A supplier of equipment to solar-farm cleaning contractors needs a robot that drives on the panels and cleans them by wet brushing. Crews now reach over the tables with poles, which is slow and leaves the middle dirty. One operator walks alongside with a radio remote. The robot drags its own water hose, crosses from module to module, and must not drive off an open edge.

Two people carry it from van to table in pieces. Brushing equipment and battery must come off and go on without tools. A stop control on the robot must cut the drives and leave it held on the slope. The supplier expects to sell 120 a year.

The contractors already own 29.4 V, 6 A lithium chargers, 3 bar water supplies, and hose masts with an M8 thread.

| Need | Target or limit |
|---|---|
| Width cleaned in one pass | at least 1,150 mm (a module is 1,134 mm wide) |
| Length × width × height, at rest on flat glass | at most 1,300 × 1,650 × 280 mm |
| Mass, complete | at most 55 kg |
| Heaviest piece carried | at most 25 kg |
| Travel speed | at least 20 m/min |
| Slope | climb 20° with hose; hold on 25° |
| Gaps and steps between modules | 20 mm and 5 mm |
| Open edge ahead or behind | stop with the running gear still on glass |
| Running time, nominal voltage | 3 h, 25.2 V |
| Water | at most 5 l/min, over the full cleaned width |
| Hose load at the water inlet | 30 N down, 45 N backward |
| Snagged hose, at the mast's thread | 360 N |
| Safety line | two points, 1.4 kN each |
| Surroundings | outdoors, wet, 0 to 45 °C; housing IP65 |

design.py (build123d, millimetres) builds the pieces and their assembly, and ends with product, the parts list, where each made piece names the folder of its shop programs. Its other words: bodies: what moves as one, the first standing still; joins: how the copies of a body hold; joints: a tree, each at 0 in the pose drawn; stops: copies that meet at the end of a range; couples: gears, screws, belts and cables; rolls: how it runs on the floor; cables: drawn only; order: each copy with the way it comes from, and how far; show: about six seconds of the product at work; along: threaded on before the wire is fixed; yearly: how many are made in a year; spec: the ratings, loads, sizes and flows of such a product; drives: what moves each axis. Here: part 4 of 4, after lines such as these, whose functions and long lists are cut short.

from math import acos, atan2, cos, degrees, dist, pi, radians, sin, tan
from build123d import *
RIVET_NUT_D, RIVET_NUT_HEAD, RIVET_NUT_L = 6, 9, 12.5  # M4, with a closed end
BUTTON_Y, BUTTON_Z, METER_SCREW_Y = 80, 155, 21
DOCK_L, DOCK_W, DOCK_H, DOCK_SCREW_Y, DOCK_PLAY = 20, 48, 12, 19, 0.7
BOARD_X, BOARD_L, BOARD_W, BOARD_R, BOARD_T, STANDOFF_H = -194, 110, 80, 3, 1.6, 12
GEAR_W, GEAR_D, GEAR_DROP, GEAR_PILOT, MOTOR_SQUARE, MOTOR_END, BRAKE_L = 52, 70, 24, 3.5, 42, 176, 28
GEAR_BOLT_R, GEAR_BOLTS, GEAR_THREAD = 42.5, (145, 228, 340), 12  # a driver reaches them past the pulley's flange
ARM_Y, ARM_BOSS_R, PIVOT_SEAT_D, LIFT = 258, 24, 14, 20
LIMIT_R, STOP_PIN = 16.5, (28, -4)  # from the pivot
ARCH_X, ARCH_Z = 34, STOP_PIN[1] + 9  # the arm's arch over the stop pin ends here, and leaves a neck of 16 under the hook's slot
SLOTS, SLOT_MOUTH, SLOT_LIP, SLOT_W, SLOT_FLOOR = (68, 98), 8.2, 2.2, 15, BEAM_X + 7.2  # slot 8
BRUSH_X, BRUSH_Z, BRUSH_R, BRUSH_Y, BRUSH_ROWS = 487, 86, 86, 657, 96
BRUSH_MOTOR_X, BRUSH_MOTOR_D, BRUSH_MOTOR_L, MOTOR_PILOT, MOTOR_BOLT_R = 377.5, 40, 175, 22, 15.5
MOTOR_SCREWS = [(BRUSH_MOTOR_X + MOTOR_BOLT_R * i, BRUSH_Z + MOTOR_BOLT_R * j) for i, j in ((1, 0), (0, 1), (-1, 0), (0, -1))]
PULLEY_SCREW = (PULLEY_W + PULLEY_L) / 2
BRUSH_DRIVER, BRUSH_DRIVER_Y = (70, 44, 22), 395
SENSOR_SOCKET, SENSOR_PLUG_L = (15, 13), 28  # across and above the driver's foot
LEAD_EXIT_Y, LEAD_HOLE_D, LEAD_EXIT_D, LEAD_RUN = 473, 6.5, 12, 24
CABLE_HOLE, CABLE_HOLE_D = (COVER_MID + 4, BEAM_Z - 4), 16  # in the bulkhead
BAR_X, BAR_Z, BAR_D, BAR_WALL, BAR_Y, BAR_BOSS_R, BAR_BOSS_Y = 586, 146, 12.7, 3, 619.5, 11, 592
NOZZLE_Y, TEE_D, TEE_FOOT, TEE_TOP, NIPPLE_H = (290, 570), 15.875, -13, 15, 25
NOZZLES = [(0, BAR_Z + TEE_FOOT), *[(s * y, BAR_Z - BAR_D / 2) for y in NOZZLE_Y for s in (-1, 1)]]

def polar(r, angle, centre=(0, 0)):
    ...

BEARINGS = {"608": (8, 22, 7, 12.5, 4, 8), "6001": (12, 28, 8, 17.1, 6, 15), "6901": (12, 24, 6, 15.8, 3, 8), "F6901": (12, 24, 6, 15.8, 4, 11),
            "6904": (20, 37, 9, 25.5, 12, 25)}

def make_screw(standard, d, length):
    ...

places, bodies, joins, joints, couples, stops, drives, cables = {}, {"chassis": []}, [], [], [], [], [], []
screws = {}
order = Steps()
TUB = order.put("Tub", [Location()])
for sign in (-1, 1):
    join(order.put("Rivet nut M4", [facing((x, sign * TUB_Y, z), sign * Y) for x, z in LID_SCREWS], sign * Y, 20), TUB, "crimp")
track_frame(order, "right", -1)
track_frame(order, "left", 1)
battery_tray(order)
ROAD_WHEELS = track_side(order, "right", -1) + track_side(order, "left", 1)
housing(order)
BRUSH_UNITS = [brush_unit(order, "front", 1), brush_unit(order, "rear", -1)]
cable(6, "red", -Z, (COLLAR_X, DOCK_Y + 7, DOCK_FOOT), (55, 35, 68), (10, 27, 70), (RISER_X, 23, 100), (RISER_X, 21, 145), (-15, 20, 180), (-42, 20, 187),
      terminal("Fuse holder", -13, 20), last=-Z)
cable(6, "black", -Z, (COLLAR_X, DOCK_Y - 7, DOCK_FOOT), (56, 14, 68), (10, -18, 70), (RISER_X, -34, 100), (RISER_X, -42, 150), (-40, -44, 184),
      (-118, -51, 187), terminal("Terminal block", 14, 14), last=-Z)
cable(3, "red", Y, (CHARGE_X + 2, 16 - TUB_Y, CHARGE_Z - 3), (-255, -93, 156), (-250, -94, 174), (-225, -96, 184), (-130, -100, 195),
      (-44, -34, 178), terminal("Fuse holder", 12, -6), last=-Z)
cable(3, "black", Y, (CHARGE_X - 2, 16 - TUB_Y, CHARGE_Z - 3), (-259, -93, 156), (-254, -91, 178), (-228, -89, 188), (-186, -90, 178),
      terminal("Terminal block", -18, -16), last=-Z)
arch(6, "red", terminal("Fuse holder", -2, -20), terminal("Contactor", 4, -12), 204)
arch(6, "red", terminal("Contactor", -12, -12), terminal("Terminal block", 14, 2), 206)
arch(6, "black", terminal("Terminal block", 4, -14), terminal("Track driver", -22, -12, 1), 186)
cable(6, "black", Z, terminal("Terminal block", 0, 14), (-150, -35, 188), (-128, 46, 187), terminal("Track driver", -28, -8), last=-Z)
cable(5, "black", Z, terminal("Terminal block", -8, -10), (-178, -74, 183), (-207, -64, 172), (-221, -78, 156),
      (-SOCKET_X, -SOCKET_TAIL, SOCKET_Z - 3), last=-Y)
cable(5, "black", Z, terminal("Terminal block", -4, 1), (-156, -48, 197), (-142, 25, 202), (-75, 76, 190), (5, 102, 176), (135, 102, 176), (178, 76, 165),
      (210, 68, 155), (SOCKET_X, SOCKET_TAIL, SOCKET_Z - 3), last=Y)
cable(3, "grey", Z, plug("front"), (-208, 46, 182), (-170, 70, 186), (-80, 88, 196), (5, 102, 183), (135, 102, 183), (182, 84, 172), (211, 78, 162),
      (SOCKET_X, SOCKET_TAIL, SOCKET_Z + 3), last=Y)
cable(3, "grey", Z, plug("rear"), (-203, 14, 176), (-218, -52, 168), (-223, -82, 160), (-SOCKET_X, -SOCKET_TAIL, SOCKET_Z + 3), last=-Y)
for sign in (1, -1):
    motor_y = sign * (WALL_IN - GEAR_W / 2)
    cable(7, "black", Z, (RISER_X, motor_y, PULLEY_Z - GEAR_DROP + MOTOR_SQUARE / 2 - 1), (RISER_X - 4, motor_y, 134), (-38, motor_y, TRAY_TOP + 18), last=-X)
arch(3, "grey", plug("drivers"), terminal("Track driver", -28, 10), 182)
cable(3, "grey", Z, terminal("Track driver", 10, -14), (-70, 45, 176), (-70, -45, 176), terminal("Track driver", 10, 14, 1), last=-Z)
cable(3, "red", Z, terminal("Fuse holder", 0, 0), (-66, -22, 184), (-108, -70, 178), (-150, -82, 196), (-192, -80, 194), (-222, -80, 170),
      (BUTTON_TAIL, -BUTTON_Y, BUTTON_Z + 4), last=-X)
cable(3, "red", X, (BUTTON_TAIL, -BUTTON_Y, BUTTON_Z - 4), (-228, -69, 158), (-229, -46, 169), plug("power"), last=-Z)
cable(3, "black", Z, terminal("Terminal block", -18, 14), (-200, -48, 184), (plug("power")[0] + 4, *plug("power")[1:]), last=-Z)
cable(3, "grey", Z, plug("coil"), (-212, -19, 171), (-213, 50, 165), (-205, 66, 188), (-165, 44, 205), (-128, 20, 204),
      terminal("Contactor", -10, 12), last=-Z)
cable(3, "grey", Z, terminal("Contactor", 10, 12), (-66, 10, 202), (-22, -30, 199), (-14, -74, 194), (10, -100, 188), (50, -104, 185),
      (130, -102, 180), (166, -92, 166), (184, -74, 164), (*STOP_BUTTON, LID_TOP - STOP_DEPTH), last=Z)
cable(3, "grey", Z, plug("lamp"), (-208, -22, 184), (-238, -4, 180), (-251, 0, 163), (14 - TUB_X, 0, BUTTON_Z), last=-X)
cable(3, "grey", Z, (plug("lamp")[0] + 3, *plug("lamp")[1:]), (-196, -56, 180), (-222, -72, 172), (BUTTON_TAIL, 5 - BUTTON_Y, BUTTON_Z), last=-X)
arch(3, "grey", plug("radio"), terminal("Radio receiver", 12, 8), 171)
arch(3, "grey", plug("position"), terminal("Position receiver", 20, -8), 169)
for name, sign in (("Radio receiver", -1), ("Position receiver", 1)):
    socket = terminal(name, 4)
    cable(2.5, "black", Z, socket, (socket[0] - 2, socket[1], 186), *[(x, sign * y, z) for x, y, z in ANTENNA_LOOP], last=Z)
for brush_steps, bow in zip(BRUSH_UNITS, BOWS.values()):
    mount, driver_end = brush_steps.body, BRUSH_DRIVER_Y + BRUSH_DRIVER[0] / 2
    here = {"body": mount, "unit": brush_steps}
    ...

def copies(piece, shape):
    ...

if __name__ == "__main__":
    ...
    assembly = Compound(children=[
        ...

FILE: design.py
        *copies("Set screw M4x6 with nylon patch", make_screw("ISO4026", 4, 6)),  # Set screw M4x6 with nylon patch
        *copies("Set screw M8x10", make_screw("ISO4026", 8, 10)),  # Set screw M8x10
        *copies("Cap screw M4x6 with nylon patch", make_screw("ISO4762", 4, 6)),  # Cap screw M4x6 with nylon patch
        *copies("Cap screw M4x16 with nylon patch", make_screw("ISO4762", 4, 16)),  # Cap screw M4x16 with nylon patch
        *copies("Cap screw M4x30 with nylon patch", make_screw("ISO4762", 4, 30)),  # Cap screw M4x30 with nylon patch
        *copies("Cap screw M4x50 with nylon patch", make_screw("ISO4762", 4, 50)),  # Cap screw M4x50 with nylon patch
        *copies("Cap screw M5x12 with nylon patch", make_screw("ISO4762", 5, 12)),  # Cap screw M5x12 with nylon patch
        *copies("Cap screw M5x25 with nylon patch", make_screw("ISO4762", 5, 25)),  # Cap screw M5x25 with nylon patch
        *copies("Cap screw M6x16 with nylon patch", make_screw("ISO4762", 6, 16)),  # Cap screw M6x16 with nylon patch
        *copies("Cap screw M6x40 with nylon patch", make_screw("ISO4762", 6, 40)),  # Cap screw M6x40 with nylon patch
        *copies("Cap screw M8x16 with nylon patch", make_screw("ISO4762", 8, 16)),  # Cap screw M8x16 with nylon patch
        *copies("Button screw M3x6 with nylon patch", make_screw("ISO7380", 3, 6)),  # Button screw M3x6 with nylon patch
        *copies("Button screw M3x8 with nylon patch", make_screw("ISO7380", 3, 8)),  # Button screw M3x8 with nylon patch
        *copies("Button screw M4x6 with nylon patch", make_screw("ISO7380", 4, 6)),  # Button screw M4x6 with nylon patch
        *copies("Button screw M4x8 with nylon patch", make_screw("ISO7380", 4, 8)),  # Button screw M4x8 with nylon patch
        *copies("Button screw M4x12 with nylon patch", make_screw("ISO7380", 4, 12)),  # Button screw M4x12 with nylon patch
        *copies("Button screw M4x25 with nylon patch", make_screw("ISO7380", 4, 25)),  # Button screw M4x25 with nylon patch
        *copies("Button screw M5x8 with nylon patch", make_screw("ISO7380", 5, 8)),  # Button screw M5x8 with nylon patch
        *copies("Button screw M5x12 with nylon patch", make_screw("ISO7380", 5, 12)),  # Button screw M5x12 with nylon patch
        *copies("Button screw M5x16 with nylon patch", make_screw("ISO7380", 5, 16)),  # Button screw M5x16 with nylon patch
        *copies("Button screw M5x25 with nylon patch", make_screw("ISO7380", 5, 25)),  # Button screw M5x25 with nylon patch
        *copies("Button screw M6x20 with nylon patch", make_screw("ISO7380", 6, 20)),  # Button screw M6x20 with nylon patch
        *copies("Button screw M8x16 with nylon patch", make_screw("ISO7380", 8, 16)),  # Button screw M8x16 with nylon patch
        *copies("Button screw M8x25 with nylon patch", make_screw("ISO7380", 8, 25)),  # Button screw M8x25 with nylon patch
    ])

SILVER, STAINLESS, BLACK, DARK = "aluminium", "stainless steel", "black plastic", "#3c3c3e plastic"
MADE = [
    ("aluminium 5052-H32", SILVER, ["Tub", "Lid", "Hatch", "Battery tray", "Electronics tray", "Bridge top", "Drive end plate", "Idle end plate",
        "Motor cover", "Driver cover", "End cap"]),
    ("aluminium 6061-T6", SILVER, ["Handle strip", "Eye strip", "Bridge leg", "Mast seat", "Side plate", "Inner plate", "Deck", "Deck cleat", "Post",
        "Drive hub", "Idler hub", "Outer rocker", "Wing cap", "Cheek", "Mount arm", "Lug", "Drive arm", "Idle arm", "Bulkhead", "Roller plug",
        "Roller clamp"]),
    ("aluminium 6063-T6", SILVER, ["Roller core", "Drum", "Wing", "Beam"]),
    ("stainless steel 303", STAINLESS, ["Drive shaft", "Shaft cap", "Idler axle", "Wheel axle", "Bogie axle", "Wheel spacer", "Short bogie spacer",
        "Long bogie spacer", "Bogie pivot", "Pivot sleeve", "Drive stub", "Idle stub", "Tension eccentric"]),
    ("stainless steel 304", STAINLESS, ["Tension dial", "Inner rocker", "Sensor bracket", "Ballast bar", "Spray bar", "Inlet tee"]),
    ("acetal (POM)", "white plastic", ["Road wheel"]),
    ("ASA", DARK, ["Hatch collar", "Belt case", "Belt case lid", "Left hood", "Right hood"]),
    ("foam", "black rubber", ["Hatch gasket", "Case gasket", "Battery pad"]),
    ("FR4", "green plastic", ["Controller board"]),
]


def thread(male, d, pitch, start, end):
    return {"male": male, "d": d, "pitch": pitch, "from": list(start), "to": list(end)}


def bought(name, material, grams, finish=None, *threads):
    return {"bought": name, "material": material, "grams": grams, "finish": finish or material, **({"threads": list(threads)} if threads else {})}


def axial(male, d, pitch, z0, z1):
    return thread(male, d, pitch, (0, 0, z0), (0, 0, z1))


TRACK_MOTOR = "brushless worm gear motor 24 V 150 W 3600 rpm, 30:1, hollow output, with Hall encoder and spring-applied brake 0.4 N m"
BRUSH_MOTOR = "brushless planetary gear motor 24 V 150 W 3200 rpm, 10:1, with Hall encoder, shaft seal and moulded lead, IP67"
TENSION_PULLEY = "belt tension roller 15x32x18 on sealed ball bearings"
HANDLE = "offset pull handle 140 mm with rubber grip"
BOUGHT = {
    **{name: {"bought": f"{standard} M{d}x{length}", "finish": STAINLESS} for name, (standard, d, length) in screws.items()},
    **{name: {"bought": size, "finish": STAINLESS} for name, size in {
        "Tapping screw": "TAPPING 2.9x9.5", "Nut M5": "ISO4032 M5", "Washer M8": "ISO7089 M8", "Clinch nut M3": "CLINCH M3",
        "Clinch nut M4": "CLINCH M4", "Standoff": f"STANDOFF M3x{STANDOFF_H}", "Hook pin": "ISO2338 8x24"}.items()},
    **{f"Bearing {size} {which} ring": bought(f"sealed stainless ball bearing {size}-2RS {bore}x{d}x{width}", STAINLESS, grams)
       for size, (bore, d, width, _, *rings) in BEARINGS.items() for which, grams in zip(("inner", "outer"), rings)},
    "Tension roller hub": bought(TENSION_PULLEY, STAINLESS, 18),
    "Tension roller": bought(TENSION_PULLEY, STAINLESS, 44),
    "Case vent": bought("press-in membrane vent for a 5 mm hole, IP67", STAINLESS, 2),
    "Thrust washer": {"bought": "NYLON M16"},
    "Stop pin": bought("hardened dowel pin ISO 8734 6x24", "stainless steel 420", 5, STAINLESS),
    "Rivet nut M4": bought("closed-end rivet nut M4 with a seal under its head", STAINLESS, 2, None, axial(False, 4, 0.7, -3, 1.5 - RIVET_NUT_L)),
    "Blind clinch nut M5": bought("blind self-clinching nut M5", STAINLESS, 2, None, axial(False, 5, 0.8, -0.9, 8)),
    "Wide washer M8": bought("wide washer ISO 7093 8.4x24x2", STAINLESS, 6),
    **{name: bought(f"push-in cable grommet for a {d} mm hole", "rubber EPDM", grams, "black rubber")
       for name, d, grams in (("Lead grommet", LEAD_HOLE_D, 0.1), ("Beam grommet", LEAD_EXIT_D, 0.2), ("Bulkhead grommet", CABLE_HOLE_D, 0.7))},
    "Spring pin": bought("spring pin ISO 8752 6x45", STAINLESS, 6),
    "Motor key": bought("parallel key DIN 6885 A 5x5x32", STAINLESS, 6),
    "Pulley key": bought("parallel key DIN 6885 A 5x5x18", STAINLESS, 3),
    "Brush pulley key": bought("parallel key DIN 6885 A 4x4x20", STAINLESS, 2.4),
    "Panel nut M20": bought("panel nut M20x1", STAINLESS, 6, None, axial(False, 20, 1, 0, 4)),
    "Panel nut M16": bought("panel nut M16x1.5", STAINLESS, 4, None, axial(False, 16, 1.5, 0, 4)),
    "Sensor nut": bought("sensor nut M12x1", STAINLESS, 4, None, axial(False, 12, 1, 0, 4)),
    "T-nut": bought("T-nut slot 8 M5", STAINLESS, 7, None, axial(False, 5, 0.8, -0.6, -SLOT_LIP - 4.5)),
    "Bogie bush": bought("flanged polymer plain bush 8x10x7", "acetal (POM)", 1, DARK),
    "Pivot bush": bought("flanged polymer plain bush 12x14x10", "acetal (POM)", 1, DARK),
    "Lip seal": bought("rotary shaft lip seal 15x24x5", "rubber NBR", 3, "black rubber"),
    "Lid seal": bought("soft self-adhesive EPDM foam sealing tape 10x5", "foam", 11, "black rubber"),
    "Track belt": bought("endless toothed belt AT5, 190 teeth, 100 wide, aramid cords, with notched guide rib 6 x 4 and 2 mm rubber tread", "rubber EPDM",
                         530, "#2e2a2a rubber"),
    "Brush belt": bought("toothed belt AT5 340, 16 wide", "TPU", 19, "black rubber"),
    "Brush pulley": bought("timing pulley AT5, 24 teeth, bore 12 with keyway", "aluminium 6061-T6", 58, SILVER,
                           thread(False, 4, 0.7, (13, 0, PULLEY_SCREW), (7.8, 0, PULLEY_SCREW))),
    "Track gearmotor": bought(TRACK_MOTOR, "aluminium A380", 1600, "dark grey paint",
                              *[thread(False, 5, 0.8, (x, s * GEAR_W / 2, z), (x, s * (GEAR_W / 2 - GEAR_THREAD), z))
                                for x, z in (polar(GEAR_BOLT_R, angle) for angle in GEAR_BOLTS) for s in (-1, 1)]),
    "Track gear output": bought(TRACK_MOTOR, "steel C45", 120, "steel"),
    "Brush gearmotor": bought(BRUSH_MOTOR, "steel C45", 950, "black paint",
                              *[thread(False, 4, 0.7, (x - BRUSH_MOTOR_X, z - BRUSH_Z, 0), (x - BRUSH_MOTOR_X, z - BRUSH_Z, -9))
                                for x, z in MOTOR_SCREWS]),
    "Brush motor shaft": bought(BRUSH_MOTOR, "steel C45", 58, "steel"),
    "Bristle sleeve": bought("tufted brush sleeve 172 x 1314, UV-stable PP tube with nylon bristles 0.2, bore 38.3", "PP", 1580, "#141618 rubber"),
    "Handle": bought(HANDLE, STAINLESS, 110),
    "Handle grip": bought(HANDLE, "rubber EPDM", 35, "black rubber"),
    "Hand wheel": bought("hand wheel 40 with stud M8x25", "aluminium 6061-T6", 40, SILVER, axial(True, 8, 1.25, 0, -25)),
    "Thumb screw": bought("fluted thumb screw M5x8", "PA6", 6, BLACK, axial(True, 5, 0.8, 0, -8)),
    "Eye bolt": bought("compact eye bolt M8x13, working load 1.4 kN, for a safety line", STAINLESS, 32, None, axial(True, 8, 1.25, 0, -13)),
    "Power button": bought("latching push button switch M20, IP67, 24 V 3 A, with lamp", "PC", 25, "#35c24a plastic", axial(True, 20, 1, 0, -14)),
    "Stop button": bought("latching emergency stop switch M20 with 40 mm mushroom head, normally closed, IP67, 24 V 3 A", "PC", 45, "#d22a22 plastic",
                          axial(True, 20, 1, 0, -14)),
    "Battery meter": bought("battery gauge 24 V 0.2 W, IP65", "PC", 14, BLACK,
                            *[thread(False, 3, 0.5, (s * METER_SCREW_Y, 0, 0), (s * METER_SCREW_Y, 0, 4.4)) for s in (-1, 1)]),
    "Brush socket": bought("circular panel socket M20, 2 x 20 A and 4 signal poles, keyed, IP68", "PA6", 18, BLACK, axial(True, 20, 1, 0, -12),
                           axial(True, 20, 1, 3, 13)),
    "Brush plug": bought("circular cable plug M20, 2 x 20 A and 4 signal poles, keyed, IP68", "PA6", 28, BLACK, axial(False, 20, 1, 0.5, 10)),
    "Beam connector": bought("elbow panel connector M16, 2 x 20 A and 4 signal poles, with potted leads, IP68", "PA6", 22, BLACK, axial(True, 16, 1.5, 0, -8)),
    "Charge socket": bought("charging socket M16 with cap, 29.4 V 6 A, IP67", "PA6", 12, BLACK, axial(True, 16, 1.5, 0, -10)),
    "Vent plug": bought("membrane breather vent M16, IP68", "PA6", 4, BLACK, axial(True, 16, 1.5, 0, -9)),
    "Antenna dome": bought("GNSS and 433 MHz radio antenna, 150 mm, stud mount", "ASA", 190, "#2f3a9e plastic", axial(True, 20, 1, 0, -14)),
    "Battery": bought("lithium-ion battery pack 25.2 V 25.6 Ah 645 Wh, 50 A, 100 A peak, with BMS protection and thermistor", "ABS V0", 4000, "dark grey plastic"),
    "Battery dock": bought("blind-mate battery connector 100 A with floating contacts", "PA6-GF30 V0", 30, BLACK,
                           *[thread(False, 3, 0.5, (0, s * DOCK_SCREW_Y, 0), (0, s * DOCK_SCREW_Y, 8)) for s in (-1, 1)]),
    "Track driver": bought("BLDC motor driver 24 V 10 A, 20 A peak, RS-485, with brake output", "aluminium 6063-T6", 150, "black paint"),
    "Brush driver": bought("potted BLDC motor driver 24 V 10 A, 20 A peak, RS-485, with two M8 sensor sockets, IP67", "aluminium 6063-T6", 115,
                           "black paint", *[thread(True, 8, 1, *[(BRUSH_DRIVER[0] / 2 + out, s * SENSOR_SOCKET[0], SENSOR_SOCKET[1]) for out in (0, 8)])
                                            for s in (-1, 1)]),
    "Contactor": bought("DC contactor 100 A, coil 24 V 2 W", "PBT-GF30 V0", 180, BLACK),
    "Fuse holder": bought("three-way fuse holder with 60 A, 10 A and 3 A fuses", "PA6-GF30 V0", 60, BLACK),
    "Terminal block": bought("two-pole distribution terminal block 100 A with four 20 A blade fuses", "PA6-GF30 V0", 90, "grey plastic"),
    "Radio receiver": bought("radio remote receiver 433 MHz, 5 V 0.3 W, 200 m", "ABS", 25, BLACK),
    "Position receiver": bought("GNSS receiver with inertial sensor, 5 V 0.7 W", "ABS", 60, "dark grey plastic"),
    "Edge sensor": bought("ultrasonic edge sensor M12, 24 V 0.4 W, NPN, IP67", STAINLESS, 22, None, axial(True, 12, 1, 0, 44)),
    "Sensor plug": bought("field-wireable sensor plug M8, 3 poles, IP67", "PA6", 8, BLACK, axial(False, 8, 1, 2, 8)),
    "Bearing cap": bought("push-in cap for a 20 mm hole", "TPE", 1, "#5aa832 plastic"),
    "Nozzle": bought("flat fan spray nozzle M6, 110 degrees, 0.8 l/min at 3 bar", "acetal (POM)", 2, BLACK, axial(True, 6, 1, 0, -BAR_WALL)),
    "Hose nipple": bought("quick-coupling hose nipple M8", STAINLESS, 16, None, axial(True, 8, 1.25, 0, -8)),
}

# The thread that the stop screw runs in, under its jam nut
THREADS = {"Mount arm": [thread(False, 5, 0.8, (STOP_PIN[0], 0, ARM_BOSS_R), (STOP_PIN[0], 0, ARCH_Z))]}

product = {
    "name": "Tracked solar panel cleaning robot",
    "yearly": 120,
    "pieces": {**{name: {"folder": name.lower().replace(" ", "_"), "material": material, "finish": finish,
                         **({"threads": THREADS[name]} if name in THREADS else {})}
                  for material, finish, names in MADE for name in names}, **BOUGHT},
    "bodies": bodies,
    "joins": joins,
    "joints": joints,
    "stops": stops,
    "couples": couples,
    "drives": drives,
    # The belts run on the glass: the road wheels roll on them, and the drive pulleys pull them
    "rolls": {"along": [1, 0, 0], "wheels": ROAD_WHEELS, "driven_by": "right wheel 1"},
    "cables": cables,
    "order": list(order),
    "show": [{"move": {"front brush": 720, "rear brush": 720}, "seconds": 1},
             {"move": {"left track": 1080, "right track": 1080, "front brush": 3600, "rear brush": 3600}, "seconds": 2.5, "steady": True},
             {"move": {"front mount": 15, "rear mount": 15}, "seconds": 1},
             {"move": {"left track": 0, "right track": 0, "front mount": 0, "rear mount": 0, "front brush": 5040, "rear brush": 5040}, "seconds": 2}],
    "spec": {"grams": 51000, "size": [1173, 1486, 246], "volts": 25.2, "watts": 190, "run_hours": 3, "ip": 65, "use": "outdoor, wet",
             "loads": [{"on": "Eye bolt-1", "newtons": 1400, "way": [-1, 0, 0]}, {"on": "Hose nipple-1", "newtons": 30, "way": [0, 0, -1]},
                       {"on": "Hose nipple-1", "newtons": 45, "way": [-1, 0, 0]}, {"on": "Mast seat-1", "newtons": 360, "way": [-1, 0, 0]}],
             "flows": [{"of": "water", "bar": 3, "in": [BAR_X, 0, BAR_Z + TEE_TOP + NIPPLE_H - 2], "out": [BAR_X, y, z - 9], "bore": 3}
                       for y, z in NOZZLES]},
}
